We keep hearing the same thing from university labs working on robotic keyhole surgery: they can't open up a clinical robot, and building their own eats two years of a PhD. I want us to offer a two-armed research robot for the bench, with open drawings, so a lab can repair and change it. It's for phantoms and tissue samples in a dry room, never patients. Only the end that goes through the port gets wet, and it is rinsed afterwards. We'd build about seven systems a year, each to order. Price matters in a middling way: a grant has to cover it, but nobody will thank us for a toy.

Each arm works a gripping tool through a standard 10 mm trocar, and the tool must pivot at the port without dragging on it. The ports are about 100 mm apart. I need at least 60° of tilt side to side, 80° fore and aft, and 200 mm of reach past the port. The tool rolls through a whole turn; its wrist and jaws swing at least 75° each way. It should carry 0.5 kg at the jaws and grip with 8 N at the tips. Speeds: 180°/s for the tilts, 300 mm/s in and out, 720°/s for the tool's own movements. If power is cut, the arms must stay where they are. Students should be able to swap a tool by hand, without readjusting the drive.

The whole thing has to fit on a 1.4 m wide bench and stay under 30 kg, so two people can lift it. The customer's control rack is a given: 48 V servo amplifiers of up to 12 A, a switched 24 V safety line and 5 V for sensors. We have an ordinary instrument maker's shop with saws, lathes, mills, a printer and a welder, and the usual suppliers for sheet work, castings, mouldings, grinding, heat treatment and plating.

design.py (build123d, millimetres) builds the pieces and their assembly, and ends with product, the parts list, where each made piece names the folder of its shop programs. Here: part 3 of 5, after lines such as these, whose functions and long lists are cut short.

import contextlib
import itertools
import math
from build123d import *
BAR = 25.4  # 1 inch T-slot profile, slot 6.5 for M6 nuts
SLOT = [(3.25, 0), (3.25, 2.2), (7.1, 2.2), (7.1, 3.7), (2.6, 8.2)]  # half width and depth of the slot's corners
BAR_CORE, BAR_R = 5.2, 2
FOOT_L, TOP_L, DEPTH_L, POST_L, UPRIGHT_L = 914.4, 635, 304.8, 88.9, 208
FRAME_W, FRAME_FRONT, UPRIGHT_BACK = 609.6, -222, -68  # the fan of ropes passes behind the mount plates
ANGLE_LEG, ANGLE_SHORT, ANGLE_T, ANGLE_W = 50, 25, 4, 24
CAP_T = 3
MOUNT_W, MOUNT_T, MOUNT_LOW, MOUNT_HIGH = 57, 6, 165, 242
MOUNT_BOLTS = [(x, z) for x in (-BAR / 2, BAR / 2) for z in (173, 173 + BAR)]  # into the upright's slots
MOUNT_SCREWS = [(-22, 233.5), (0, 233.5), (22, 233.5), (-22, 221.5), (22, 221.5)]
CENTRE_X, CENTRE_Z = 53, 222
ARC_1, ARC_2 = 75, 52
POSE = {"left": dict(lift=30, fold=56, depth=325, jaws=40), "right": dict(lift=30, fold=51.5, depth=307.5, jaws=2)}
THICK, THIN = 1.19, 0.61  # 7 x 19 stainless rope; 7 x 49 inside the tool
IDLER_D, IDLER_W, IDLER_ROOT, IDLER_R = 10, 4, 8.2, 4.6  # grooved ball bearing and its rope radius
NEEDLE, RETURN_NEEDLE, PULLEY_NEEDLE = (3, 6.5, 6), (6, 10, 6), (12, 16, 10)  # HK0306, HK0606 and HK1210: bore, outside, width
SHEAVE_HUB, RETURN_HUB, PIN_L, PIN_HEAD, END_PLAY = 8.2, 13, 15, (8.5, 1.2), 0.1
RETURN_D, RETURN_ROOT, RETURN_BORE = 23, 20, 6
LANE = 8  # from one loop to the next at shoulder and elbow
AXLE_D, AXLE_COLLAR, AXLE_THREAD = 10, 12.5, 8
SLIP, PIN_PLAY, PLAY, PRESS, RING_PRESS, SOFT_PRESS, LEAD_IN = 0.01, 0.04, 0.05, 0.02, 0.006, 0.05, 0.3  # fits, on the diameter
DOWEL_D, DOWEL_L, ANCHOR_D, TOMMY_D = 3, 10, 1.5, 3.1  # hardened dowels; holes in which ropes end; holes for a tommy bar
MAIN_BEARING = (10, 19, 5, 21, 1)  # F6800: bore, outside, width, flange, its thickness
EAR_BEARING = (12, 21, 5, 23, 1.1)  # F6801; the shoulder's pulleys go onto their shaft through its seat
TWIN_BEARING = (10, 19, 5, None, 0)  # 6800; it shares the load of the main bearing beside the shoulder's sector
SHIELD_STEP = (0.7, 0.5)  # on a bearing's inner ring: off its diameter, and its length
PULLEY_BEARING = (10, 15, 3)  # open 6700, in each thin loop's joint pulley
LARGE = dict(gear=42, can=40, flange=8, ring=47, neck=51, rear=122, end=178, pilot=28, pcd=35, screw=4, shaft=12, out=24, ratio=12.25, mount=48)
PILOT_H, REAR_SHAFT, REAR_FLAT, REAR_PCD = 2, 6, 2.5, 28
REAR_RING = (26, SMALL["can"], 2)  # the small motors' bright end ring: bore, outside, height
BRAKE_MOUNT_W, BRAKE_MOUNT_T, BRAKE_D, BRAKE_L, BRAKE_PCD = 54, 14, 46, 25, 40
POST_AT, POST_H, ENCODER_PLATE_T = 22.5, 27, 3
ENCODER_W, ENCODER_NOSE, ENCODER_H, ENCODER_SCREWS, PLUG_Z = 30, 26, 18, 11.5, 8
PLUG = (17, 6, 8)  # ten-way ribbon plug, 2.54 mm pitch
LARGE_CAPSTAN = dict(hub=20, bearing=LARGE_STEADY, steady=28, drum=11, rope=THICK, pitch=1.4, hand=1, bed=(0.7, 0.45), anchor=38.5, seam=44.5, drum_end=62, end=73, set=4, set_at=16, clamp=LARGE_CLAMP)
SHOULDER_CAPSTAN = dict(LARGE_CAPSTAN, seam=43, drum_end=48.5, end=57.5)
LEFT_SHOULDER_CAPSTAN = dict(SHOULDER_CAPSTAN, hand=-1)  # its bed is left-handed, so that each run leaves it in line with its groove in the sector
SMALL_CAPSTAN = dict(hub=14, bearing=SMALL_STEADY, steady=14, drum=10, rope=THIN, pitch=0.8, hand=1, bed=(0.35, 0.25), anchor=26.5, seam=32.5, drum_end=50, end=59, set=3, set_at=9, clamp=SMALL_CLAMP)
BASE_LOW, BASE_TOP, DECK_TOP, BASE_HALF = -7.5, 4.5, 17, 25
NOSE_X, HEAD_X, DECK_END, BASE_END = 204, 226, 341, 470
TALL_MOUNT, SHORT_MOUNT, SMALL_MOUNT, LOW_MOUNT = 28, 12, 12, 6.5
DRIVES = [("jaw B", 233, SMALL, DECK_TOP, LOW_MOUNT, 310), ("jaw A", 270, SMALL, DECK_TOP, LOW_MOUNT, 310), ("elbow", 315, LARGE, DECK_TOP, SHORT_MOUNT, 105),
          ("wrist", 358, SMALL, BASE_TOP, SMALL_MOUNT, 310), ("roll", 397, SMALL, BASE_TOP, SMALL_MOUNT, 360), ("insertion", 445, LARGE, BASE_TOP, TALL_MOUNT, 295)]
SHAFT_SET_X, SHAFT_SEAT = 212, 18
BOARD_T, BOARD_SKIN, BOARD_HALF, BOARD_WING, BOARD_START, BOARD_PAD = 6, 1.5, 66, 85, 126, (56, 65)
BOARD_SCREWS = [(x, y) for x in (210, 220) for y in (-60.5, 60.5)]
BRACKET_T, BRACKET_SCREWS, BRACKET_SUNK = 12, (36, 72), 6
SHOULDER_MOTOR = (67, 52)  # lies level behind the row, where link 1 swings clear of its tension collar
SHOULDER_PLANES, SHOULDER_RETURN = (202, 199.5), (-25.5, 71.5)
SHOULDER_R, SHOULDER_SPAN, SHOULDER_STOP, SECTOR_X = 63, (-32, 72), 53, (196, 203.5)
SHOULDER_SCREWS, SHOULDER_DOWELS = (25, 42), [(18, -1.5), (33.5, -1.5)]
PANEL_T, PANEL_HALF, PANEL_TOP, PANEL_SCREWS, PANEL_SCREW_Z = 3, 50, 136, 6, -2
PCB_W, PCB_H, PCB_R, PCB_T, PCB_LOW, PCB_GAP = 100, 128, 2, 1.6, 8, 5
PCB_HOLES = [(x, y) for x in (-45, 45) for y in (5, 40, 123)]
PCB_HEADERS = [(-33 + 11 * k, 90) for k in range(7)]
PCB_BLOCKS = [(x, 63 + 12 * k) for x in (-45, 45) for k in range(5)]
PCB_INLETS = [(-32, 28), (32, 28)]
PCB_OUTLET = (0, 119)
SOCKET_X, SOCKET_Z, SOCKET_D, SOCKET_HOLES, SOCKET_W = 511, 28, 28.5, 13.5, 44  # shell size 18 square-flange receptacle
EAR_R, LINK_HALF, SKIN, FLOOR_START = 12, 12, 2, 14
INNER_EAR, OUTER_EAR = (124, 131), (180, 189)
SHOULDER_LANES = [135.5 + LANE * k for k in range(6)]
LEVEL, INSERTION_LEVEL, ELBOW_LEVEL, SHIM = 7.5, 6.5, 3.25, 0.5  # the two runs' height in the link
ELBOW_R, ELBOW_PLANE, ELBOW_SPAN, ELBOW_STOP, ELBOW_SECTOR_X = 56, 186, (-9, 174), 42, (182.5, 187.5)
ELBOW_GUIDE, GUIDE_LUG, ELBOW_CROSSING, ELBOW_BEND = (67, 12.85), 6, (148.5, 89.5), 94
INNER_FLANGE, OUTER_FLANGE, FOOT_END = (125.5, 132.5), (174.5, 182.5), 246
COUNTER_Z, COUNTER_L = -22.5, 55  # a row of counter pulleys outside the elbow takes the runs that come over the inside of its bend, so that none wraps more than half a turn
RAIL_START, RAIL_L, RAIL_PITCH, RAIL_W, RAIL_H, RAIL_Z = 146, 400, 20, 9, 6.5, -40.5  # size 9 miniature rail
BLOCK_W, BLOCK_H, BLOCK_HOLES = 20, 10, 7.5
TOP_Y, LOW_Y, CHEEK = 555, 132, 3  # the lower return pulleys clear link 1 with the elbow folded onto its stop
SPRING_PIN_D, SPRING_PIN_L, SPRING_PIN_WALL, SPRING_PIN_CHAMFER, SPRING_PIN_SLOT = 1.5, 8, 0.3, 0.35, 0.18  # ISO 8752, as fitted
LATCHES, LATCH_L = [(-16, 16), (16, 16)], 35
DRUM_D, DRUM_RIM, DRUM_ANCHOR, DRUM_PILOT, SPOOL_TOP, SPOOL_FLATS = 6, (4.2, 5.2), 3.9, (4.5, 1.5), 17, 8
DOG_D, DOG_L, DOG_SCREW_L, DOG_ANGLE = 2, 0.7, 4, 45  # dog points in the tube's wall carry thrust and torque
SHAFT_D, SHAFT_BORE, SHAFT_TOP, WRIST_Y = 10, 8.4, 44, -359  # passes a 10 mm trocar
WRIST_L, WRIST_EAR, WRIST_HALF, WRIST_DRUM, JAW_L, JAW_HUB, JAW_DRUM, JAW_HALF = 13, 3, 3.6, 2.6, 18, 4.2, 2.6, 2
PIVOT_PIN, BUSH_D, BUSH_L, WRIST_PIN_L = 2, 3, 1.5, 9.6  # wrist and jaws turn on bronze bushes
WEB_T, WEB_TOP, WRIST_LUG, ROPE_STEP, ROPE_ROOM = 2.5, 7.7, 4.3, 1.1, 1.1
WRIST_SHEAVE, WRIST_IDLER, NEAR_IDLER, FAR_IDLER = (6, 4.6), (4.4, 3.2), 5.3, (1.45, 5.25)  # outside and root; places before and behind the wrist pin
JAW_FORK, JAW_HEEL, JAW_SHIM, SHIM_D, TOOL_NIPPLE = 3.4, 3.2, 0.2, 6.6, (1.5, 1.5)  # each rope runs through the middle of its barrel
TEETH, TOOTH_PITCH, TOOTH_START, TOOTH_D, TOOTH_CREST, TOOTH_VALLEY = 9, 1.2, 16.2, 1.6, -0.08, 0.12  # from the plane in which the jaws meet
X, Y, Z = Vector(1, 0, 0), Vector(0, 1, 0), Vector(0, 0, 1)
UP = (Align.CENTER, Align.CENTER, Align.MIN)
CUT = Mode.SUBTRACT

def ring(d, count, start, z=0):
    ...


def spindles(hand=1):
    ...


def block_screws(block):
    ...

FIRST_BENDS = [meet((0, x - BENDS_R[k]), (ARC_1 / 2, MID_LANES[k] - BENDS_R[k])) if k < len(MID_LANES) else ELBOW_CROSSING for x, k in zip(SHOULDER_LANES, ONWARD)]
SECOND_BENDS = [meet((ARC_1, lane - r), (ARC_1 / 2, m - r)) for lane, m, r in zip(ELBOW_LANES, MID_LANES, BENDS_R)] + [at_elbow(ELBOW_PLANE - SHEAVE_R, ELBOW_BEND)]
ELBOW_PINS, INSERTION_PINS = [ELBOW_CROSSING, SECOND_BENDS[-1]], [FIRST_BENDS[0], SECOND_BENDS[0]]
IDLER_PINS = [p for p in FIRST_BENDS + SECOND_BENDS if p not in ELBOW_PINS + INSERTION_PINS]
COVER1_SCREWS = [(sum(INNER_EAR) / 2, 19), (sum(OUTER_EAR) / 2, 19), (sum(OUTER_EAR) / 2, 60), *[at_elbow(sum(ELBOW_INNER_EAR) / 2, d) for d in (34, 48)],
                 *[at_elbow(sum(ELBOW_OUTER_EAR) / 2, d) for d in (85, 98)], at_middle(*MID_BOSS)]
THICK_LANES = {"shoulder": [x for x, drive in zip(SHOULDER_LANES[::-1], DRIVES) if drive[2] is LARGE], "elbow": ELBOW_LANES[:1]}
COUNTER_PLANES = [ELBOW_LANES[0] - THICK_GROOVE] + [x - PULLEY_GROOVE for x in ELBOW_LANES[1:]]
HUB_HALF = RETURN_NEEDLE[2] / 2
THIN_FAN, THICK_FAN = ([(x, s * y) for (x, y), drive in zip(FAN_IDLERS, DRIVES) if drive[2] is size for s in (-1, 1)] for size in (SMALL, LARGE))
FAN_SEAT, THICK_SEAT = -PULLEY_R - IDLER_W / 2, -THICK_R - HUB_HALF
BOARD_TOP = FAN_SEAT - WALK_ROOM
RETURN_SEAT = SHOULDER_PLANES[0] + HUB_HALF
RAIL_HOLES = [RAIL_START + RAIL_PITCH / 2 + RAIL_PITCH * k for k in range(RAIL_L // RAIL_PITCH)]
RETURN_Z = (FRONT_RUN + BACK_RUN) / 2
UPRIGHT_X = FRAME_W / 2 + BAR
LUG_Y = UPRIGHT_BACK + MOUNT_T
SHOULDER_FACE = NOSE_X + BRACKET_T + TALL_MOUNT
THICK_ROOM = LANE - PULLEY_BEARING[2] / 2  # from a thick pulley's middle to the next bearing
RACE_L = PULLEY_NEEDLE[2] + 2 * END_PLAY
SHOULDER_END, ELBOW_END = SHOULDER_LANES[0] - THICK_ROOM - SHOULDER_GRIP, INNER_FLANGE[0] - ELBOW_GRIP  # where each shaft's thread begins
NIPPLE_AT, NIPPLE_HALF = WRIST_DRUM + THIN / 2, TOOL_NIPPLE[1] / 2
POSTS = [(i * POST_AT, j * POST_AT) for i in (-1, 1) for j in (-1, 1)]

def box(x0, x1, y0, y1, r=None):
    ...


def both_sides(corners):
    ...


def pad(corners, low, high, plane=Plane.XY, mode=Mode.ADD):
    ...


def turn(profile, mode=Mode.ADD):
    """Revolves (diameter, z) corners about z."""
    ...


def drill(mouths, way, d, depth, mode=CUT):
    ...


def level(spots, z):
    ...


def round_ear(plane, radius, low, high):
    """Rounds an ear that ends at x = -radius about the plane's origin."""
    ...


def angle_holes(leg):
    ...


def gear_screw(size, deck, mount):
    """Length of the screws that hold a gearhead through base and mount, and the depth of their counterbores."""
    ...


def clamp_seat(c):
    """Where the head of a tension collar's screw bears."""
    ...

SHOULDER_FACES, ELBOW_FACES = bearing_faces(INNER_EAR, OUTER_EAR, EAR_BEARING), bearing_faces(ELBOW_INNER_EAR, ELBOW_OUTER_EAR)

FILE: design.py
def make_wrist_link():
    """A web between the sheaves, and the jaws' fork. The wrist rope lies in a step on the web; its lugs meet the bush between the idlers at 90 degrees, for homing."""
    half, fork = WEB_T / 2, JAW_HALF + 0.1
    lug = math.sqrt((BUSH_D / 2) ** 2 - (NEAR_IDLER - WRIST_LUG) ** 2)
    with BuildPart() as link:
        pad(both_sides([(WRIST_EAR, -WRIST_EAR), (WRIST_EAR, lug, 1.1), (WRIST_LUG, lug), (WRIST_LUG, WRIST_DRUM + ROPE_ROOM), (WRIST_HALF, 5.5), (WRIST_HALF, WRIST_L)]), -half, half, Plane.YZ)
        round_ear(Plane((0, 0, 0), x_dir=Z, z_dir=X), WRIST_EAR, -half, half)
        with BuildSketch(Plane.XZ):
            Polygon(*box(-WRIST_EAR, WRIST_EAR, WEB_TOP, WRIST_L), align=None)
            with Locations((0, WRIST_L)):
                Circle(WRIST_EAR)
        extrude(amount=WRIST_HALF, both=True)
        for low, high, floor in ((-half, half, WRIST_L - JAW_FORK), (half, WRIST_EAR, WEB_TOP), (-WRIST_EAR, -half, WEB_TOP)):
            pad(box(low, high, -fork, fork), floor, WRIST_L + WRIST_EAR, mode=CUT)
        with BuildSketch(Plane.YZ.offset(half)):
            Rectangle(SHAFT_D, 2 * (WRIST_DRUM + ROPE_ROOM))
            Circle(WRIST_DRUM, mode=CUT)
        extrude(amount=-ROPE_STEP, mode=CUT)
        drill([(half, 0, NIPPLE_AT)], -X, TOOL_NIPPLE[0] + 0.05, TOOL_NIPPLE[1])  # the barrel's seat; the next sheave keeps it in
        drill([(-half, 0, 0)], X, BUSH_D, WEB_T)
        drill([(-half, s * FAR_IDLER[0], FAR_IDLER[1]) for s in (-1, 1)], X, PIVOT_PIN - PRESS, WEB_T)
        drill([(0, -WRIST_HALF, WRIST_L)], Y, PIVOT_PIN - PRESS, 2 * WRIST_HALF)
    return link.part


def jaw(valleys):
    """From the jaw pin, z toward the tip; its hub lies on one side, its blade on both. The hub's shoulders meet the link's web at 90 degrees, for homing."""
    inner = JAW_SHIM / 2
    with BuildPart() as part:
        pad([(0.02, 2), (2.6, 2), (2.4, 7, 10), (1.3, JAW_L, 0.6), (0.02, JAW_L)], -JAW_HALF, JAW_HALF, Plane.XZ)
        pad(box(TOOTH_CREST, 1, valleys[-1], valleys[0]), -JAW_HALF, JAW_HALF, Plane.XZ)
        drill([(TOOTH_VALLEY - TOOTH_D / 2, -JAW_HALF, z) for z in valleys], Y, TOOTH_D, 2 * JAW_HALF)
        drill([(0, -JAW_HALF, 0)], Y, 2 * JAW_HUB + 0.6, JAW_HALF + inner)
        with BuildSketch(Plane.XZ.offset(-inner)):
            Circle(JAW_HUB)
            with Locations((0, WEB_T / 2 - JAW_HUB)):
                Rectangle(2 * JAW_HUB, 2 * JAW_HUB, mode=CUT)
            Circle(JAW_HEEL)
        extrude(amount=inner - JAW_HALF)
        with BuildSketch(Plane.XZ.offset(-inner)):  # drum for the rope; the hub stays whole above it, and keeps rope and barrel down
            with Locations((0, WRIST_DRUM + ROPE_ROOM)):
                Rectangle(SHAFT_D, SHAFT_D, align=(Align.CENTER, Align.MAX))
            Circle(JAW_HUB + 0.3, mode=Mode.INTERSECT)
            Circle(JAW_DRUM, mode=CUT)
        extrude(amount=-ROPE_STEP, mode=CUT)
        drill([(0, 0, NIPPLE_AT)], Y, TOOL_NIPPLE[0] + 0.05, JAW_HALF)  # for the barrel that is swaged on the rope's middle
        drill([(0, 0, 0)], Y, BUSH_D, JAW_HALF)
    return part.part


def make_jaw():
    return jaw([TOOTH_START - TOOTH_PITCH * k for k in range(TEETH)])


def make_counter_jaw():
    """Its teeth lie half a pitch on, and mesh with the other jaw's."""
    return jaw([TOOTH_START - TOOTH_PITCH * (k + 0.5) for k in range(TEETH - 1)])


# ================================================================ bought parts
def hex_socket(top, size, depth):
    with BuildSketch(Plane.XY.offset(top)) as key:
        RegularPolygon(size / 2, 6, major_radius=False)
    extrude(key.sketch, -depth, mode=CUT)


def shank(d, length):
    return [(0, -length), (0.76 * d, -length), (d, 0.12 * d - length), (d, 0)]


def make_cap_screw(d, length):
    head, key = {2.5: (4.5, 2), 3: (5.5, 2.5), 4: (7, 3), 5: (8.5, 4)}[d]
    with BuildPart() as screw:
        turn([*shank(d, length), (head, 0), (head, 0.9 * d), (0.9 * head, d), (0, d)])
        hex_socket(d, key, 0.55 * d)
    return screw.part


def make_button_screw(d, length):
    head, high, key = {2.5: (4.7, 1.4, 1.5), 3: (5.7, 1.65, 2), 6: (10.5, 3.3, 4)}[d]
    with BuildPart() as screw:
        turn([*shank(d, length), (head, 0), (head, 0.15 * high), (0.9 * head, 0.4 * high), (0.7 * head, 0.74 * high), (0.47 * head, high), (0, high)])
        hex_socket(high, key, 0.6 * high)
    return screw.part


def make_set_screw(d, length):
    with BuildPart() as screw:
        turn([*shank(d, length), (0, 0)])
        hex_socket(0, d / 2, 0.39 * length)
    return screw.part


def make_dog_screw():
    with BuildPart() as screw:
        turn([(0, -DOG_SCREW_L), (DOG_D, -DOG_SCREW_L), (DOG_D, DOG_L - DOG_SCREW_L), (3, DOG_L - DOG_SCREW_L), (3, 0), (0, 0)])
        hex_socket(0, 1.5, 1.5)
    return screw.part


def make_nut(d, flats, high):
    with BuildPart() as nut:
        with BuildSketch():
            RegularPolygon(flats / 2, 6, major_radius=False)
        extrude(amount=min(high, 0.8 * d))
        drill([(0, 0, 0)], Z, 0.92 * flats, high, Mode.ADD)
        drill([(0, 0, 0)], Z, d, high)
    return nut.part


def make_dowel(d, length):
    with BuildPart() as pin:
        turn([(0, 0), (0.8 * d, 0), (d, 0.1 * d), (d, length - 0.1 * d), (0.8 * d, length), (0, length)])
    return pin.part


def make_spring_pin_pin():
    with BuildPart() as pin:
        with Locations((0, 0, -SPRING_PIN_L / 2)):
            Cylinder(SPRING_PIN_D / 2, SPRING_PIN_L)
            chamfer(pin.edges().filter_by(GeomType.CIRCLE), SPRING_PIN_CHAMFER, 0.5 * SPRING_PIN_WALL)
            Cylinder(SPRING_PIN_D / 2 - SPRING_PIN_WALL, SPRING_PIN_L, mode=Mode.SUBTRACT)
        with Locations((0, -SPRING_PIN_D / 2, -SPRING_PIN_L / 2)):
            Box(SPRING_PIN_SLOT, SPRING_PIN_D, SPRING_PIN_L, mode=Mode.SUBTRACT)
    return pin.part


def make_sleeve(bore, d, length):
    with BuildPart() as sleeve:
        turn([(bore, 0), (d, 0), (d, length), (bore, length)])
    return sleeve.part


def make_pivot_bush(length):
    bore, d = PIVOT_PIN + PIN_PLAY, BUSH_D + PRESS
    with BuildPart() as bush:
        turn([(bore, 0), (d - 0.3, 0), (d, 0.15), (d, length - 0.15), (d - 0.3, length), (bore, length)])
    return bush.part


def make_standoff(length, stud):
    with BuildPart() as standoff:
        with BuildSketch():
            RegularPolygon(5.5 / 2, 6, major_radius=False)
        extrude(amount=length)
        turn([*shank(3, stud), (0, 0)])
        drill([(0, 0, length)], -Z, 3, min(6, length - 0.5))
    return standoff.part


def make_thumb_screw():
    with BuildPart() as screw:
        turn([*shank(3, LATCH_L), (6, 0), (6, 5), (12, 5), (12, 7.2), (11.4, 7.5), (0, 7.5)])
    return screw.part


def slot_nut_holes(count):
    return [BAR * (k - (count - 1) / 2) for k in range(count)]

def make_slot_nut(count):
    with BuildPart() as nut:
        pad(both_sides([(5.3, 0), (5.3, -2.5), (4.2, -4)]), slot_nut_holes(count)[0] - 8, slot_nut_holes(count)[-1] + 8, Plane.YZ)
        drill([(x, 0, 0) for x in slot_nut_holes(count)], -Z, 6, 4)
    return nut.part


def make_end_cap():
    with BuildPart() as cap:
        pad(box(-BAR / 2, BAR / 2, -BAR / 2, BAR / 2, BAR_R), 0, CAP_T)
        barbs = [p for z in (-2, -4, -6) for p in ((BAR_CORE - 1, z), (BAR_CORE + 0.04, z), (BAR_CORE + 0.04, z - 0.8), (BAR_CORE - 1, z - 1.8))]  # as pressed in
        turn([(0, 0), (BAR_CORE - 1, 0), *barbs, (0, barbs[-1][1])])
    return cap.part


def ring_land(bearing):
    """The inner ring's outer diameter."""
    return bearing[0] + 0.32 * (bearing[1] - bearing[0])


def make_inner_ring(bearing):
    """It is stepped at both ends, where the shields reach over it."""
    (bore, _, width), land, (deep, long) = bearing[:3], ring_land(bearing), SHIELD_STEP
    half = [(bore, 0), (land - deep, 0), (land - deep, long), (land, long)]
    with BuildPart() as inner:
        turn(half + [(d, width - z) for d, z in half[::-1]])
    return inner.part


def make_outer_ring(bearing):
    """With its shields; a flange lies at the top."""
    _, d, width, flange, thick = bearing
    inside, (deep, long) = ring_land(bearing) + 0.2, SHIELD_STEP
    shield = [(inside, long - 0.05), (inside - deep, long - 0.05), (inside - deep, 0.2), (d - 1.2, 0.2), (d - 1.2, 0)]
    top = [(d, width - thick), (flange, width - thick), (flange, width)] if flange else [(d, width - 0.15), (d - 0.3, width)]
    with BuildPart() as outer:
        turn([*shield, (d - 0.3, 0), (d, 0.15), *top, *[(x, width - z) for x, z in shield[::-1]]])
    return outer.part


def grooved_bearing(bore, d, root, width):
    """A rope pulley on its own ball bearing; the inner ring is wider than the wheel."""
    rim = (IDLER_W - width) / 2
    half = [(bore, 0), (bore + 1.6, 0), (bore + 1.6, rim), (d, rim), (d, IDLER_W / 2 - 1.25), (root, IDLER_W / 2 - 0.7)]
    with BuildPart() as wheel:
        turn(half + [(x, IDLER_W - z) for x, z in half[::-1]])
    return wheel.part


def make_idler():
    return grooved_bearing(3, IDLER_D, IDLER_ROOT, 3)


def make_return_pulley():
    return grooved_bearing(RETURN_BORE, RETURN_D, RETURN_ROOT, 3.4)


def make_gearhead_flange(size):
    with BuildPart() as flange:
        turn([(size["shaft"] + 0.1, -PILOT_H), (size["pilot"], -PILOT_H), (size["pilot"], 0), (size["gear"], 0), (size["gear"], size["flange"]), (size["shaft"] + 0.1, size["flange"])])
        drill(ring(size["pcd"], 4, 45), Z, size["screw"], size["flange"] - 0.5)
    return flange.part


def make_gearhead_ring(size):
    return make_sleeve(size["gear"] - 8, size["gear"], size["ring"] - size["flange"])


def make_motor_flange():
    return make_sleeve(REAR_SHAFT + 0.1, LARGE["gear"], LARGE["neck"] - LARGE["ring"])


def motor_tabs(size):
    return [(x, -size["can"] / 2 - 2.5, size["rear"] - 5) for x in (-4, 4)]


def make_motor(size):
    d, low, high, bore = size["can"], size["neck"], size["rear"], REAR_SHAFT + 0.1
    with BuildPart() as motor:
        turn([(bore, low), (d, low), (d, high), (bore, high), (bore, high - 8), (d - 6, high - 8), (d - 6, low + 3), (bore, low + 3)])
        for x, y, z in motor_tabs(size):
            pad(box(x - 1.4, x + 1.4, y, y + 4), z - 0.4, z + 0.4)
        if size is LARGE:
            drill(ring(REAR_PCD, 3, 30, high), -Z, 3, 6)
        else:
            drill([(x, 0, high) for x in (-ENCODER_SCREWS, ENCODER_SCREWS)], -Z, 2.5, 5)
            turn([(REAR_RING[0], high), (d, high), (d, high - REAR_RING[2]), (REAR_RING[0], high - REAR_RING[2])], CUT)
    return motor.part


def sun_start(size):
    return (size["flange"] + size["ring"]) / 2


def make_rotor(size):
    """Sun pinion, winding and rear shaft with its flat."""
    sun, d = sun_start(size) + 0.5, size["can"] - 7
    with BuildPart() as rotor:
        turn([(0, sun), (10, sun), (10, size["ring"] - 1), (REAR_SHAFT, size["ring"] - 1), (REAR_SHAFT, size["neck"] + 3.1), (d, size["neck"] + 3.1), (d, size["rear"] - 8.1),
              (REAR_SHAFT, size["rear"] - 8.1), (REAR_SHAFT, size["end"] - 0.4), (REAR_SHAFT - 0.8, size["end"]), (0, size["end"])])
        pad(box(-4, 4, REAR_FLAT, 4), size["rear"] + 1, size["end"], mode=CUT)
    return rotor.part


def shaft_flat(size):
    return size["shaft"] / 2 * 5 / 6


def make_gearhead_output(size):
    d, carrier = size["shaft"], size["gear"] - 9
    with BuildPart() as output:
        turn([(0, -size["out"]), (d - 0.8, -size["out"]), (d, 0.4 - size["out"]), (d, size["flange"] + 0.1), (carrier, size["flange"] + 0.1), (carrier, sun_start(size)), (0, sun_start(size))])
        pad(box(-d, d, shaft_flat(size), d), -size["out"], -5, mode=CUT)
    return output.part


def flatted_bore(low, high):
    with BuildSketch(Plane.XY.offset(low)) as bore:
        Circle(REAR_SHAFT / 2)
        with Locations((0, REAR_FLAT + REAR_SHAFT / 2)):
            Rectangle(REAR_SHAFT, REAR_SHAFT, mode=CUT)
    extrude(bore.sketch, high - low, mode=CUT)


def make_brake():
    """Steel flange, sleeves, armature and coil."""
    with BuildPart() as brake:
        turn([(12, 0), (BRAKE_D, 0), (BRAKE_D, 3), (12, 3)])
        turn([(12, 7.1), (BRAKE_D - 1, 7.1), (BRAKE_D - 1, 9.5), (BRAKE_D, 9.5), (BRAKE_D, BRAKE_L), (12, BRAKE_L)])
        drill(ring(BRAKE_PCD, 3, 90, 3), Z, 5, 4.1, Mode.ADD)
        drill(ring(BRAKE_PCD, 3, 90), Z, 3.2, BRAKE_L)
        drill(ring(BRAKE_PCD, 3, 90, BRAKE_L), -Z, 6.4, 3)
    return brake.part


def make_brake_disc():
    """Runs free between flange and armature while the coil is on."""
    with BuildPart() as disc:
        turn([(0, 3.15), (33, 3.15), (33, 6.95), (10.5, 6.95), (10.5, 11), (0, 11)])
        flatted_bore(3, 11)
    return disc.part


def make_encoder():
    half = ENCODER_W / 2
    with BuildPart() as case:
        pad([(-half, -ENCODER_NOSE, 1.5), (half, -ENCODER_NOSE, 1.5), (half, half, 14), (-half, half, 14)], 0, ENCODER_H)
        drill([(0, 0, 3)], Z, 18, ENCODER_H - 5)
        drill([(0, 0, 0)], Z, 8, 3)
        drill([(0, 0, PLUG_Z)], Y, 3.2, half)
        pad(box(-PLUG[0] / 2, PLUG[0] / 2, -ENCODER_NOSE, 4 - ENCODER_NOSE), PLUG_Z - PLUG[1] / 2, PLUG_Z + PLUG[1] / 2, mode=CUT)
        spots = [(x, 0, ENCODER_H) for x in (-ENCODER_SCREWS, ENCODER_SCREWS)]
        drill(spots, -Z, 2.7, ENCODER_H)
        drill(spots, -Z, 4.8, 5)
    return case.part


def make_code_wheel():
    with BuildPart() as wheel:
        turn([(0, 3.1), (17, 3.1), (17, 4), (9, 4), (9, 11), (0, 11)])
        flatted_bore(3, 11)
        drill([(0, 0, PLUG_Z)], Y, 2.5, 5)
    return wheel.part


def make_ribbon_plug():
    with BuildPart() as plug:
        Box(*PLUG, align=UP)
    return plug.part


def make_header(length=20.3):
    """A shrouded header; its pins are left undrawn."""
    with BuildPart() as header:
        Box(length, 9, 9, align=UP)
        pad(box(1.65 - length / 2, length / 2 - 1.65, -PLUG[1] / 2, PLUG[1] / 2), 4, 9, mode=CUT)
    return header.part


def make_terminal_block():
    """Two poles; the wires enter at -y."""
    with BuildPart() as block:
        pad([(-4, 0), (3.6, 0), (3.6, 7), (2.6, 10), (-2.6, 10), (-4, 7)], -5.08, 5.08, Plane.YZ)
        drill([(x, -4, 4) for x in (-2.54, 2.54)], Y, 2.8, 4)
        drill([(x, 0, 10) for x in (-2.54, 2.54)], -Z, 3.4, 1.5)
    return block.part


def make_power_header():
    with BuildPart() as header:
        Box(22.2, 9.6, 20, align=UP)
        pad(box(-2, 2, 4.8, 6.4), 8, 18)
        drill([(4.2 * i, 2.1 * j, 20) for i in range(-2, 3) for j in (-1, 1)], -Z, 3, 3)
    return header.part


def make_receptacle():
    """The square flange lies on z = 0; the mating thread stands out, the contact body goes through the bracket."""
    with BuildPart() as shell:
        pad(box(-16.7, 16.7, -16.7, 16.7, 3), 0, 2)
        turn([(0, -16), (SOCKET_D - 4, -16), (SOCKET_D, -13), (SOCKET_D, 8), (SOCKET_D - 4, 8), (SOCKET_D - 4, 3), (0, 3)])
        drill([(i * SOCKET_HOLES, j * SOCKET_HOLES, 0) for i in (-1, 1) for j in (-1, 1)], Z, 3.2, 2)
    return shell.part


def rail_section(play):
    w, waist = RAIL_W / 2 + play, 3.7 + play
    return both_sides([(w, -play), (w, 2.9), (waist, 3.8), (waist, 4.4), (w, 5.2), (w, 6.2 + play), (w - 0.3, RAIL_H + play)])


def make_rail():
    with BuildPart() as rail:
        pad(rail_section(0), -RAIL_START - RAIL_L, -RAIL_START, Plane.XZ)
        drill([(0, y, RAIL_H) for y in RAIL_HOLES], -Z, 3.5, RAIL_H)
        drill([(0, y, RAIL_H) for y in RAIL_HOLES], -Z, 6, 3.5)
    return rail.part


def block_holes(block):
    return [(x, y - block["at"], BLOCK_H) for x, y in block_screws(block)]


def make_rail_block(size):
    half = size["length"] / 2
    with BuildPart() as block:
        pad(box(-BLOCK_W / 2, BLOCK_W / 2, 5 - half, half - 5), 2, BLOCK_H)
        pad(box(0.3 - BLOCK_W / 2, BLOCK_W / 2 - 0.3, -half, half), 2, BLOCK_H - 0.4)
        pad(rail_section(0.1), -half, half, Plane.XZ, CUT)
        drill(block_holes(size), -Z, 3, 3)
    return block.part


# ================================================================ putting it together
PLACES, BODIES, GROUPS, MAIN = {}, {"frame": []}, [], []
JOINS, JOINTS, STOPS, COUPLES, FOLLOWERS, SPRINGS, MOTORS, CABLES, TOOLS = [], [], [], [], [], [], [], [], []
FLIPS = {"x": Vector(-1, 1, 1), "y": Vector(1, -1, 1), "z": Vector(1, 1, -1)}


def spot(origin, z_dir=Z, x_dir=None):
    """A place with its z along z_dir."""
    z_dir = Vector(z_dir)
    return Plane(origin, x_dir=x_dir or (X if abs(z_dir.X) < 0.9 and abs(z_dir.dot(X)) < 1e-9 else Y if abs(z_dir.dot(Y)) < 1e-9 else Z), z_dir=z_dir).location


def point(frame, p):
    return (frame * Pos(p)).position


def way(frame, d):
    return point(frame, d) - frame.position


def times(a, b):
    return Vector(a.X * b.X, a.Y * b.Y, a.Z * b.Z)


def mirrored(where, flip="x"):
    """The mirror image of a place, with one of its own axes turned round."""
    x, z = (times(way(where, times(d, FLIPS[flip])), FLIPS["x"]) for d in (X, Z))
    return Plane(times(where.position, FLIPS["x"]), x_dir=x, z_dir=z).location


def cap(d, length):
    return f"Cap screw M{d}x{length}"


def button(d, length):
    return f"Button screw M{d}x{length}"


class Fitter:
    """Places copies and notes the order of work. Everything is laid out for the right arm; the left one is its mirror image."""

    def __init__(self, side):
        self.side, self.hand, self.steps, self.body = side, -1 if side == "left" else 1, MAIN, "frame"

    def out(self, v):
        return [round(c, 4) for c in times(Vector(v), Vector(self.hand, 1, 1))]

    def name(self, body):
        return body if body == "frame" else f"{self.side} {body}"

    def same(self, local):
        """A place or point in something that is the same piece on both arms, and so isn't mirrored."""
        return local if self.hand > 0 else mirrored(local) if isinstance(local, Location) else times(Vector(local), FLIPS["x"])

    def place(self, piece, where, body=None, flip="x"):
        piece = piece.replace("*", self.side)
        PLACES.setdefault(piece, []).append(where if self.hand > 0 else mirrored(where, flip))
        copy = f"{piece}-{len(PLACES[piece])}"
        BODIES.setdefault(self.name(body or self.body), []).append(copy)
        return copy

    def step(self, copies, come=None, travel=0, **more):
        self.steps.append({"put": list(copies), **({"from": self.out(come), "travel": travel} if come else {}), **more})

    def fit(self, piece, frame, places, travel=0, come=None, body=None, flip="x", **more):
        """Copies that go in the same way: along come in the frame, or else along their own z."""
        places = [frame * p for p in (places if isinstance(places, list) else [places])]
        copies = [self.place(piece, p, body, flip) for p in places]
        self.step(copies, travel and (way(frame, come) if come else way(places[0], Z)), travel, **more)
        return copies if len(copies) > 1 else copies[0]

    def screws(self, piece, frame, seats, out=Z, **more):
        return self.fit(piece, frame, [spot(p, out) for p in seats], float(piece.split("x")[-1]) + 1, **more)

    def bearing(self, size, sizes, frame, where, inner, outer, housing, sideways=None, more=0.5):
        """A flanged bearing pressed into its seat; z points to the flange. In a pocket it is brought in sideways."""
        rings = [self.place(f"{size} bearing {part} ring", frame * where, body) for part, body in (("inner", inner), ("outer", outer))]
        self.step(rings, path=[self.out(way(frame * where, Z * (sizes[2] + more)))] + ([self.out(way(frame, sideways))] if sideways else []))
        JOINS.append([rings[1], housing, "press"])
        return rings[0]

    @contextlib.contextmanager
    def group(self, name, body=None):
        before, self.steps = (self.steps, self.body), []
        self.body, name = body or self.body, f"{self.side} {name}"
        yield f"@{name}"
        GROUPS.append({"group": name, "steps": self.steps})
        self.steps, self.body = before

    def joint(self, name, on, frame, at, axis, span=None, kind="hinge", **more):
        """A mirrored hinge turns the other way about its mirrored axis, so the axis is reversed."""
        axis = way(frame, axis) * (self.hand if kind == "hinge" else 1)
        JOINTS.append({"name": self.name(name), "type": kind, "on": self.name(on), "moves": self.name(name), "at": self.out(point(frame, at)), "axis": self.out(axis), **({"range": list(span)} if span else {}), **more})

    def couple(self, follows, drive, ratio, **how):
        COUPLES.append({"follows": self.name(follows), "drive": self.name(drive), "ratio": round(ratio, 3), **how})

    def cable(self, d, finish, through):
        CABLES.append({"d": d, "finish": finish, "through": [[self.name(body), self.out(p), self.out(t.normalized())] for body, p, t in through]})


def build_frame():
    """Each bar gets its slot nuts first; then come brackets and screws."""
    f, home = Fitter("frame"), Location()
    side, inner = FRAME_W / 2 - BAR / 2, FRAME_W / 2 - BAR
    ys, zs = (FRAME_FRONT + BAR / 2, FRAME_FRONT + DEPTH_L + 1.5 * BAR), (BAR / 2, POST_L + 1.5 * BAR)
    ends = [(ys[0] + BAR / 2, 1), (ys[1] - BAR / 2, -1)]
    bars = [("Foot bar", FOOT_L, spot((0, y, zs[0]), X), Z) for y in ys]
    bars += [("Depth bar", DEPTH_L, spot((s * side, sum(ys) / 2, zs[0]), Y), Z) for s in (-1, 1)]
    bars += [("Post", POST_L, spot((s * side, y, sum(zs) / 2)), Z) for y in ys for s in (-1, 1)]
    bars += [("Top bar", TOP_L, spot((0, y, zs[1]), X), Z) for y in ys]
    bars += [("Depth bar", DEPTH_L, spot((s * side, sum(ys) / 2, zs[1]), Y), Z) for s in (-1, 1)]
    bars += [("Upright", UPRIGHT_L, spot((s * UPRIGHT_X, UPRIGHT_BACK - BAR / 2, UPRIGHT_L / 2)), Z) for s in (-1, 1)]
    brackets = []  # piece, corner, long leg, second leg
    for s in (-1, 1):
        brackets += [("Corner bracket", Vector(s * inner, y, z), X * -s, Y * k) for y, k in ends for z in zs]
        brackets += [("Corner bracket", Vector(s * FRAME_W / 2, UPRIGHT_BACK - BAR, z), X * s, -Y) for z in zs]
        for z, k in ((BAR, 1), (BAR + POST_L, -1)):
            brackets += [("Post bracket", Vector(s * inner, ys[0], z), X * -s, Z * k), ("Post bracket", Vector(s * side, ends[1][0], z), -Y, Z * k)]
    legs = []  # screws on a bar's face, and the way out of it
    for piece, corner, long, second in brackets:
        legs += [([corner + along * d for d in angle_holes(leg)], out) for along, out, leg in ((long, second, ANGLE_LEG), (second, long, ANGLE_LEG if piece == "Corner bracket" else ANGLE_SHORT))]
    bolts = [([Vector(s * UPRIGHT_X + x, UPRIGHT_BACK, z) for x2, z in MOUNT_BOLTS if x2 == x], Y) for s in (-1, 1) for x in (-BAR / 2, BAR / 2)]
    for k, (piece, length, where, come) in enumerate(bars):
        axis, nuts = way(where, Z), []
        for holes, out in legs + bolts:
            for row in [holes] if abs((holes[-1] - holes[0]).dot(axis)) > 1 else [[p] for p in holes]:
                middle = (row[0] + row[-1]) / 2 - out * SLOT[1][1]
                p = point(where.inverse(), middle)
                if abs(p.X) < BAR / (1 if piece == "Upright" else 2) and abs(p.Y) < BAR / 2 and abs(p.Z) < length / 2:
                    nuts.append((abs(p.Z), math.copysign(1, p.Z), len(row), spot(middle, out, axis)))
        with f.group(f"{piece.lower()} {k + 1}") as bar:
            copy = f.fit(piece, home, where)
            for along, end, count, nut in sorted(nuts, key=lambda n: n[0]):
                f.fit("Double slot nut" if count > 1 else "Slot nut", home, nut, length / 2 - along + 25, axis * end)
            for end in (-1, 1) if piece in ("Foot bar", "Top bar") else ():
                JOINS.append([f.fit("End cap", where, spot((0, 0, end * length / 2), Z * end), 9), copy, "press"])
        f.step([bar], k and come, 230)
    for piece, corner, long, second in brackets:
        f.fit(piece, home, spot(corner, long.cross(second), long), 30, (long + second).normalized())
    for holes, out in legs:
        f.screws(button(6, 10), home, [p + out * ANGLE_T for p in holes], out)
    f.fit("Mount plate", home, [spot((s * UPRIGHT_X, LUG_Y, 0), -Y) for s in (-1, 1)], 20, Y)
    f.screws(button(6, 12), home, [p + Y * MOUNT_T for holes, _ in bolts for p in holes], Y)


class Wheel:
    """A rope runs round it anticlockwise about the axis, starting or ending on it if it is a drum; anchor is the way in which its start lies."""

    def __init__(self, body, frame, centre, axis, radius, turns=0, rise=0, anchor=None):
        self.anchor = anchor and way(frame, anchor)
        self.body, self.centre, self.axis, self.radius, self.turns, self.rise = body, point(frame, centre), way(frame, axis), radius, turns, rise
        self.u = Plane(self.centre, z_dir=self.axis).x_dir
        self.v = self.axis.cross(self.u)

    def touch(self, p, sign):
        u, v = (p - self.centre).dot(self.u), (p - self.centre).dot(self.v)
        return math.atan2(v, u) + sign * math.acos(min(1, self.radius / math.hypot(u, v)))

    def on(self, angle, part=0):
        return self.centre + (self.u * math.cos(angle) + self.v * math.sin(angle)) * self.radius + self.axis * (self.rise * part)

    def wrap(self, before, after):
        """Points from where the rope arrives to where it leaves."""
        start, end = before and self.touch(before, 1), after and self.touch(after, -1)
        sweep = 2 * math.pi * self.turns + ((end - start) % (2 * math.pi) if before and after else 0)
        if self.anchor:
            sweep += (end - sweep - math.atan2(self.anchor.dot(self.v), self.anchor.dot(self.u)) + math.pi) % (2 * math.pi) - math.pi
        start, count = start if before else end - sweep, math.ceil(sweep / 1.5)
        angles = [(start + sweep * k / count, k / count - (not before)) for k in range(count + 1)]
        return [(self.body, self.on(a, part), self.v * math.cos(a) - self.u * math.sin(a)) for a, part in angles]


def rope(route):
    """Lays a rope over wheels and through fixed (body, point) eyes, straight between them."""
    laid = [[(w.body, w.centre)] if isinstance(w, Wheel) else [w] for w in route]
    for _ in range(5):
        for k, w in enumerate(route):
            before, after = k and laid[k - 1][-1][1], k + 1 < len(route) and laid[k + 1][0][1]
            if isinstance(w, Wheel):
                laid[k] = w.wrap(before or None, after or None)
            else:
                laid[k] = [(*w[:2], w[2] if len(w) > 2 else min([v for v in (before and w[1] - before, after and after - w[1]) if v], key=lambda v: -v.length))]
    return [p for part in laid for p in part]

class Arm(Fitter):
    def __init__(self, side):
        super().__init__(side)
        self.pose = pose = POSE[side]
        self.base = Pos(CENTRE_X, 0, CENTRE_Z)
        self.link1 = self.base * Rot(pose["lift"], 0, 0)
        self.elbow = self.link1 * Rot(0, 0, ARC_1)
        self.link2 = self.elbow * Rot(180 - pose["fold"], 0, 0)
        self.rail = self.link2 * Rot(0, 0, ARC_2) * spot((0, 0, 0), Y, Z)
        self.slide = self.rail * Pos(0, pose["depth"], 0)
        self.wrist = self.slide * spot((0, WRIST_Y, 0), -Y, X)
        # A jaw's spindle and drum stand turned with the jaw: every plunger points up the rail when the tool is straight and shut
        opened = pose["jaws"] * (2 * JAW_DRUM + THIN) / (DRUM_D + THIN)
        self.drives, self.steadies, self.spindles = {}, {}, [Pos(x, y, 0) * Rot(0, 0, a) for (x, y), a in zip(spindles(), (0, 0, -opened, opened))]
        self.build_base()
        self.join_shoulder(self.build_link_1())
        self.join_elbow(self.build_link_2())
        self.latch(self.build_tool())
        self.move()
        self.string()
        self.wire()

    def idlers(self, frame, seats, out=Z):
        for p in seats:
            self.fit("Idler", frame, spot(p, out), 18)
        self.screws(button(3, 8), frame, [Vector(p) + out * IDLER_W for p in seats], out)

    def wheel(self, piece, frame, where, come, travel):
        """A thick rope's wheel, with its needle cup pressed in."""
        with self.group(f"{piece.lower()} {len(PLACES.get(piece, ())) + 1}") as whole:
            self.press_in(NEEDLE_CUPS[piece], frame, [where], self.fit(piece, frame, where), PULLEY_NEEDLE[2] + 1)
        self.step([whole], way(frame, come), travel)

    def sheaves(self, frame, seats, out, host, come=None):
        for p in seats:
            self.wheel("Return sheave", frame, spot(p, out), come or out, 25)
            self.press_in("Idler pin", frame, [spot(Vector(p) + out * (2 * HUB_HALF + END_PLAY), out)], host, PIN_L + 1)

    def steady(self, axis, frame, c, host):
        self.steadies[axis] = self.bearing("Large capstan" if c["rope"] == THICK else "Small capstan", c["bearing"], frame, Pos(0, 0, -c["steady"] - c["bearing"][2]), f"{axis} capstan", "frame", host, more=20)

    def build_drive(self, axis, size, frame, capstan_piece, c):
        """Gearmotor with capstan, brake and encoder; the frame's origin is the gearhead's face. Its leads face their row of terminal blocks."""
        kind, rotor, output = "Large" if size is LARGE else "Small", f"{axis} rotor", f"{axis} capstan"
        can = frame * Rot(0, 0, 180 if axis != "shoulder" and (axis in BACK_WIRED) == (self.hand > 0) else 0)
        rear = frame * Rot(0, 0, 90 * (axis in FACING_OUT[self.side]))
        parts = [("gearhead flange", frame, None), ("gearhead ring", frame * Pos(0, 0, size["flange"]), None), ("motor", can, None), ("rotor", rear, rotor), ("gearhead output", frame, output),
                 ("motor flange", frame * Pos(0, 0, size["ring"] if size is LARGE else size["rear"] - REAR_RING[2]), None)]
        top, d = size["rear"], {"can": can}
        with self.group(f"{axis} drive") as d["group"]:
            unit = {part: self.place(f"{kind} {part}", at, body) for part, at, body in parts}
            self.step(unit.values())
            d["capstan"] = self.fit(capstan_piece, frame, Location(), size["out"], -Z, output)
            JOINS.append([self.steadies[axis], d["capstan"], "glue"])
            length = c["set"] + 1
            self.screws(f"Set screw M{c['set']}x{length}", frame, [(0, shaft_flat(size) + length, -c["set_at"])], Y, body=output)
            if size is LARGE:
                self.fit("Brake mount", can, Pos(0, 0, top), 60)
                top += BRAKE_MOUNT_T
                self.screws(cap(3, 12), can, ring(REAR_PCD, 3, 30, top - 6.5))
                self.step([self.place("Brake", can * Pos(0, 0, top)), self.place("Brake disc", rear * Pos(0, 0, top), rotor)], way(frame, Z), 45)
                self.screws(cap(3, 30), can, ring(BRAKE_PCD, 3, 90, top + BRAKE_L - 3))
                self.fit("Brake post", frame, [Pos(p) for p in level(POSTS, top)], 8)
                d["brake"], top = top + BRAKE_L / 2, top + POST_H
                self.fit("Encoder plate", rear, Pos(0, 0, top), 18)
                top += ENCODER_PLATE_T
                self.screws(button(3, 8), frame, level(POSTS, top))
            head = rear * Pos(0, 0, top)
            case = self.place("Encoder", head)
            self.step([case, self.place("Code wheel", head, rotor)], way(frame, Z), 15)
            self.fit("Set screw M2.5x3", head, spot((0, REAR_FLAT + 3, PLUG_Z), Y), 14, body=rotor)
            self.screws(cap(2.5, 16), head, [(x, 0, ENCODER_H - 5) for x in (-ENCODER_SCREWS, ENCODER_SCREWS)])
            d["plug"] = head * spot((0, 4 - ENCODER_NOSE, PLUG_Z), -Y)
            JOINS.append([self.fit("Ribbon plug", d["plug"], Location(), 5), case, "press"])  # plugs are held by their sprung contacts
        for body in (rotor, output):
            self.joint(body, "frame", frame, (0, 0, 0), Z)
        self.couple(rotor, output, size["ratio"], between=[unit["rotor"], unit["gearhead output"]], unit=True)
        self.drives[axis] = dict(d, frame=frame, size=size, by=[unit["motor"], unit["rotor"]], shape=c)
        return d["group"]

    def collar(self, axis, piece):
        drive, body = self.drives[axis], f"{axis} capstan"
        frame, c = drive["frame"], drive["shape"]
        JOINS.append([self.fit(piece, frame, Location(), c["end"] - c["seam"] + 1, -Z, body), drive["capstan"], "clamp"])
        self.screws(cap(c["clamp"]["screw"], c["clamp"]["length"]), frame, [self.same(clamp_seat(c))], Y, body=body)

    def press_in(self, piece, frame, places, host, travel):
        JOINS.extend([self.fit(piece, frame, where, travel), host, "press"] for where in places)

    def build_base(self):
        """Each capstan goes into its bearing with retaining compound, and finds its place before the gearhead's screws are tightened."""
        base, (y, z) = self.base, SHOULDER_MOTOR
        with self.group("base") as whole:
            beam = self.fit("Base *", base, Location())
            self.fit("Shoulder shaft", base, spot((SHOULDER_END, 0, 0), X), 20, -X)
            self.fit("Set screw M5x12", base, Pos(SHAFT_SET_X, 0, (AXLE_D - SLIP) / 2 + 12), 14)
            for axis, x, size, deck, height, _ in sorted(DRIVES, key=lambda d: d[2] is LARGE):
                large, frame = size is LARGE, base * Pos(x, 0, deck + height)
                c, (length, sunk) = LARGE_CAPSTAN if large else SMALL_CAPSTAN, gear_screw(size, deck, height)
                self.steady(axis, frame, c, beam)
                self.fit(f"{'Tall' if deck == BASE_TOP else 'Short'} {'large' if large else 'small'} mount", frame, Pos(0, 0, -height), 20)
                self.step([self.build_drive(axis, size, frame, "Large capstan" if large else "Small capstan", c)], Z, 80)
                self.screws(cap(size["screw"], length), frame, ring(size["pcd"], 4, 45, BASE_LOW + sunk - deck - height), -Z)
                self.collar(axis, "Large tension collar" if large else "Tension collar")
            with self.group("shoulder bracket") as side:
                bracket, frame = self.fit("Shoulder bracket *", base, Location()), base * spot((SHOULDER_FACE, y, z), X, -Y)
                kind, c = ("Shoulder", SHOULDER_CAPSTAN) if self.hand > 0 else ("Left shoulder", LEFT_SHOULDER_CAPSTAN)
                self.steady("shoulder", frame, c, bracket)
                self.fit("Tall large mount", frame, Pos(0, 0, -TALL_MOUNT) * Rot(0, 0, 180), 10)
                self.step([self.build_drive("shoulder", LARGE, frame, f"{kind} capstan", c)], X, 60)
                self.screws(cap(4, 40), frame, ring(LARGE["pcd"], 4, 45, BRACKET_SUNK - BRACKET_T - TALL_MOUNT), -Z)
                self.collar("shoulder", f"{kind} tension collar")
                self.sheaves(base, [(RETURN_SEAT, *SHOULDER_RETURN)], -X, bracket)
                self.press_in("Stop pin", base, [spot((NOSE_X + 7, 0, SHOULDER_STOP), -X)], bracket, 10)
            self.step([side], Y, 120)
            self.screws(cap(4, 16), base, [(NOSE_X + BRACKET_T / 2, v, BASE_LOW + 4.5) for v in BRACKET_SCREWS], -Z)
            with self.group("pulley board") as board:
                plate = self.fit("Pulley board", base, Location(), flip="y")
                self.idlers(base, level(THIN_FAN, FAN_SEAT))
                self.sheaves(base, level(THICK_FAN, THICK_SEAT), Z, plate)
            self.step([board], -X, 30)
            self.screws(cap(4, 16), base, level(BOARD_SCREWS, BOARD_TOP - BOARD_SKIN), -Z)
            self.build_panel()
        self.step([whole], Y, 130)
        self.screws(cap(5, 14), base, [(UPRIGHT_X - CENTRE_X + x, UPRIGHT_BACK, v - CENTRE_Z) for x, v in MOUNT_SCREWS], -Y)

    def build_panel(self):
        base = self.base
        panel = base * spot((BASE_END, 0, 0), X, Y)
        self.pcb = pcb = panel * Pos(0, PCB_LOW, PANEL_T + PCB_GAP)
        with self.group("panel") as whole:
            self.fit("Board panel", panel, Location())
            self.fit("Board post", pcb, [Pos(p) for p in level(PCB_HOLES, -PCB_GAP)], 5)
            with self.group("board") as board:
                bare = self.fit("Junction board", pcb, Location())
                self.headers = [pcb * self.same(Pos(x, y, PCB_T) * Rot(0, 0, 90)) for x, y in PCB_HEADERS]
                self.blocks = [pcb * self.same(Pos(x, y, PCB_T) * Rot(0, 0, math.copysign(90, x))) for x, y in PCB_BLOCKS]
                parts = [("Encoder header", self.headers), ("Terminal block", self.blocks), ("Power header", [pcb * self.same(Pos(x, y, PCB_T) * Rot(0, 0, 90)) for x, y in PCB_INLETS]),
                         ("Signal header", [pcb * Pos(*PCB_OUTLET, PCB_T)])]
                fitted = [[self.place(piece, p) for p in places] for piece, places in parts]
                self.step(sum(fitted, []), X, 5)
                JOINS.extend([copy, bare, "solder"] for copy in sum(fitted, []))
            self.step([board], X, 10)
            self.screws(button(3, 5), pcb, level(PCB_HOLES, PCB_T))
            plugs = self.fit("Ribbon plug", Location(), [p * Pos(0, 0, 4) for p in self.headers], 6)
            JOINS.extend([plug, header, "press"] for plug, header in zip(plugs, fitted[0]))
        self.step([whole], X, 20)
        self.fit("Socket bracket", base, Location(), 30, X, flip="y")
        self.screws(cap(4, 12), base, [(BASE_END + PANEL_T + 4, y, PANEL_SCREW_Z) for y in (-PANEL_SCREWS, PANEL_SCREWS)], X)
        socket = base * spot((SOCKET_X, 0, SOCKET_Z), X, Y)
        self.fit("Receptacle", socket, Location(), 18)
        self.screws(button(3, 6), socket, [(i * SOCKET_HOLES, j * SOCKET_HOLES, 2) for i in (-1, 1) for j in (-1, 1)])

    def stack(self, frame, lanes, start, name):
        """Joint pulleys are threaded one by one over the end at start: thin ones with a spacer between their bearings, thick ones on a race between thrust rings. Gives the ball bearings."""
        half, bearings, thick = PULLEY_BEARING[2] / 2, [], THICK_LANES[name]
        for k, x in enumerate(lanes[::-1]):
            travel = x + LANE - start
            if x in thick:
                self.fit("Thrust ring", frame, spot((x + THICK_ROOM, 0, 0), -X), travel, -X)
                self.fit("Pulley race", frame, spot((x + RACE_L / 2, 0, 0), -X), travel, -X)
                self.wheel("Thick joint pulley", frame, spot((x - PULLEY_NEEDLE[2] / 2, 0, 0), X), -X, travel)
                self.fit("Thrust ring", frame, spot((x - THICK_ROOM, 0, 0), X), travel, -X)
                continue
            if k and x + LANE not in thick:
                self.fit("Pulley spacer", frame, spot((x + half, 0, 0), X), travel, -X)
            with self.group(f"{name} pulley {k + 1}") as pulley:
                self.press_in("Pulley bearing", frame, [spot((x - half, 0, 0), X)], self.fit("Joint pulley", frame, spot((x, 0, 0), X)), 7)
            self.step([pulley], way(frame, -X), travel)
            bearings.append(JOINS[-1][0])
        return bearings

    def build_link_1(self):
        link, elbow, width, low = self.link1, self.elbow, MAIN_BEARING[2], SKIN - LINK_HALF
        with self.group("link 1", "shoulder") as whole:
            self.first = self.fit("Link 1 *", link, Location())
            self.bearing("Twin", TWIN_BEARING, link, spot((OUTER_EAR[0], 0, 0), X), "frame", "shoulder", self.first, more=width)
            for frame, x, s, turns in ((link, SHOULDER_FACES[1], 1, "frame"), (elbow, ELBOW_FACES[0], -1, "elbow"), (elbow, ELBOW_FACES[1], 1, "elbow")):
                self.bearing("Main", MAIN_BEARING, frame, spot((x - s * width, 0, 0), X * s), turns, "shoulder", self.first)
            for s in (-1, 1):
                self.sheaves(elbow, [(ELBOW_PLANE + HUB_HALF, -ELBOW_GUIDE[0], s * ELBOW_GUIDE[1])], -X, self.first, Z * s)
            self.press_in("Idler dowel", link, [Pos(*p, -LINK_HALF) for p in FIRST_BENDS + SECOND_BENDS], self.first, 26)
            for p, (piece, z) in itertools.product(IDLER_PINS, (("Idler shim", low), ("Idler", -LEVEL - IDLER_W / 2), ("Lane spacer", IDLER_W / 2 - LEVEL))):
                self.fit(piece, link, Pos(*p, z), 24)
            for pins, end, between, high in ((ELBOW_PINS, "Short spacer", "Idler shim", ELBOW_LEVEL), (INSERTION_PINS, "Idler shim", "Idler spacer", INSERTION_LEVEL)):
                inner, outer = high - NEEDLE[2] / 2, high + NEEDLE[2] / 2
                for p in pins:
                    self.fit(end, link, Pos(*p, low), 24)
                    self.wheel("Rope sheave", link, Pos(*p, -outer), Z, 24)
                    self.fit(between, link, Pos(*p, -inner), 24)
                    self.wheel("Rope sheave", link, Pos(*p, inner), Z, 24)
                    self.fit(end, link, Pos(*p, outer), 8)
            for p in IDLER_PINS:
                self.fit("Idler", link, Pos(*p, LEVEL - IDLER_W / 2), 8)
            self.fit("Link 1 cover", link, Pos(0, 0, LINK_HALF - SKIN / 2), 10, flip="z")
            self.screws(button(2.5, 6), link, level(COVER1_SCREWS, LINK_HALF))
            self.press_in("Sector dowel", link, [spot((OUTER_EAR[1] - DOWEL_L / 2, *p), X) for p in SHOULDER_DOWELS], self.first, 6)
            self.fit("Shoulder sector *", link, Location(), 10, X)
            self.screws(cap(4, 16), link, [(SECTOR_X[1] - 5.5, y, 0) for y in SHOULDER_SCREWS], X)
        return whole

    def join_shoulder(self, link1):
        """Link 1 goes on first; the pulleys follow along the shaft, through the empty seat of its inner bearing."""
        base, start = self.base, SHOULDER_END - 11
        self.step([link1], -X, 100)
        self.fit("Ear spacer", base, spot((SHOULDER_LANES[-1] + PULLEY_BEARING[2] / 2, 0, 0), X), OUTER_EAR[1] - start, -X)
        self.stack(base, SHOULDER_LANES, start, "shoulder")
        self.bearing("Ear", EAR_BEARING, base, spot((SHOULDER_FACES[0] + EAR_BEARING[2], 0, 0), -X), "frame", "shoulder", self.first, more=11)
        self.fit("Shaft nut", base, spot((SHOULDER_END, 0, 0), X), 21, -X)

    def returns(self, frame, y, sign, bands, ends):
        with self.group(f"return pulleys at {y}") as stack:
            self.fit("Return axle", frame, spot((sign * ends[0], y, RETURN_Z), X * sign))
            for x in sorted(bands, reverse=True):
                self.fit("Return pulley", frame, spot((sign * x - IDLER_W / 2, y, RETURN_Z), X), 22, X * -sign)
        self.step([stack], way(frame, Y * -sign), 22)
        self.screws(cap(4, 30), frame, [(sign * (ends[1] + CHEEK), y, RETURN_Z)], X * sign)
        self.fit("Nut M4", frame, spot((sign * (ends[0] - CHEEK), y, RETURN_Z), X * -sign), 5)

    def counter_pulleys(self, host):
        """They are stacked between link 2's lobes on a slave pin, which their axle drives out."""
        link, (thick, *thin) = self.link2, COUNTER_PLANES
        row = [("End spacer", INNER_FLANGE[1]), ("Sheave spacer", thin[0] - IDLER_W / 2 - AXLE_SPACERS["Sheave spacer"])]
        for x in thin:
            row += [("Return pulley", x - IDLER_W / 2), ("End spacer" if x == thin[-1] else "Counter spacer", x + IDLER_W / 2)]
        self.wheel("Return sheave", link, spot((thick - HUB_HALF, 0, COUNTER_Z), X), -Z, 25)
        for piece, x in row:
            self.fit(piece, link, spot((x, 0, COUNTER_Z), X), 25, -Z)
        self.press_in("Counter axle", link, [spot(((INNER_FLANGE[0] + OUTER_FLANGE[1] - COUNTER_L) / 2, 0, COUNTER_Z), X)], host, COUNTER_L + 2)
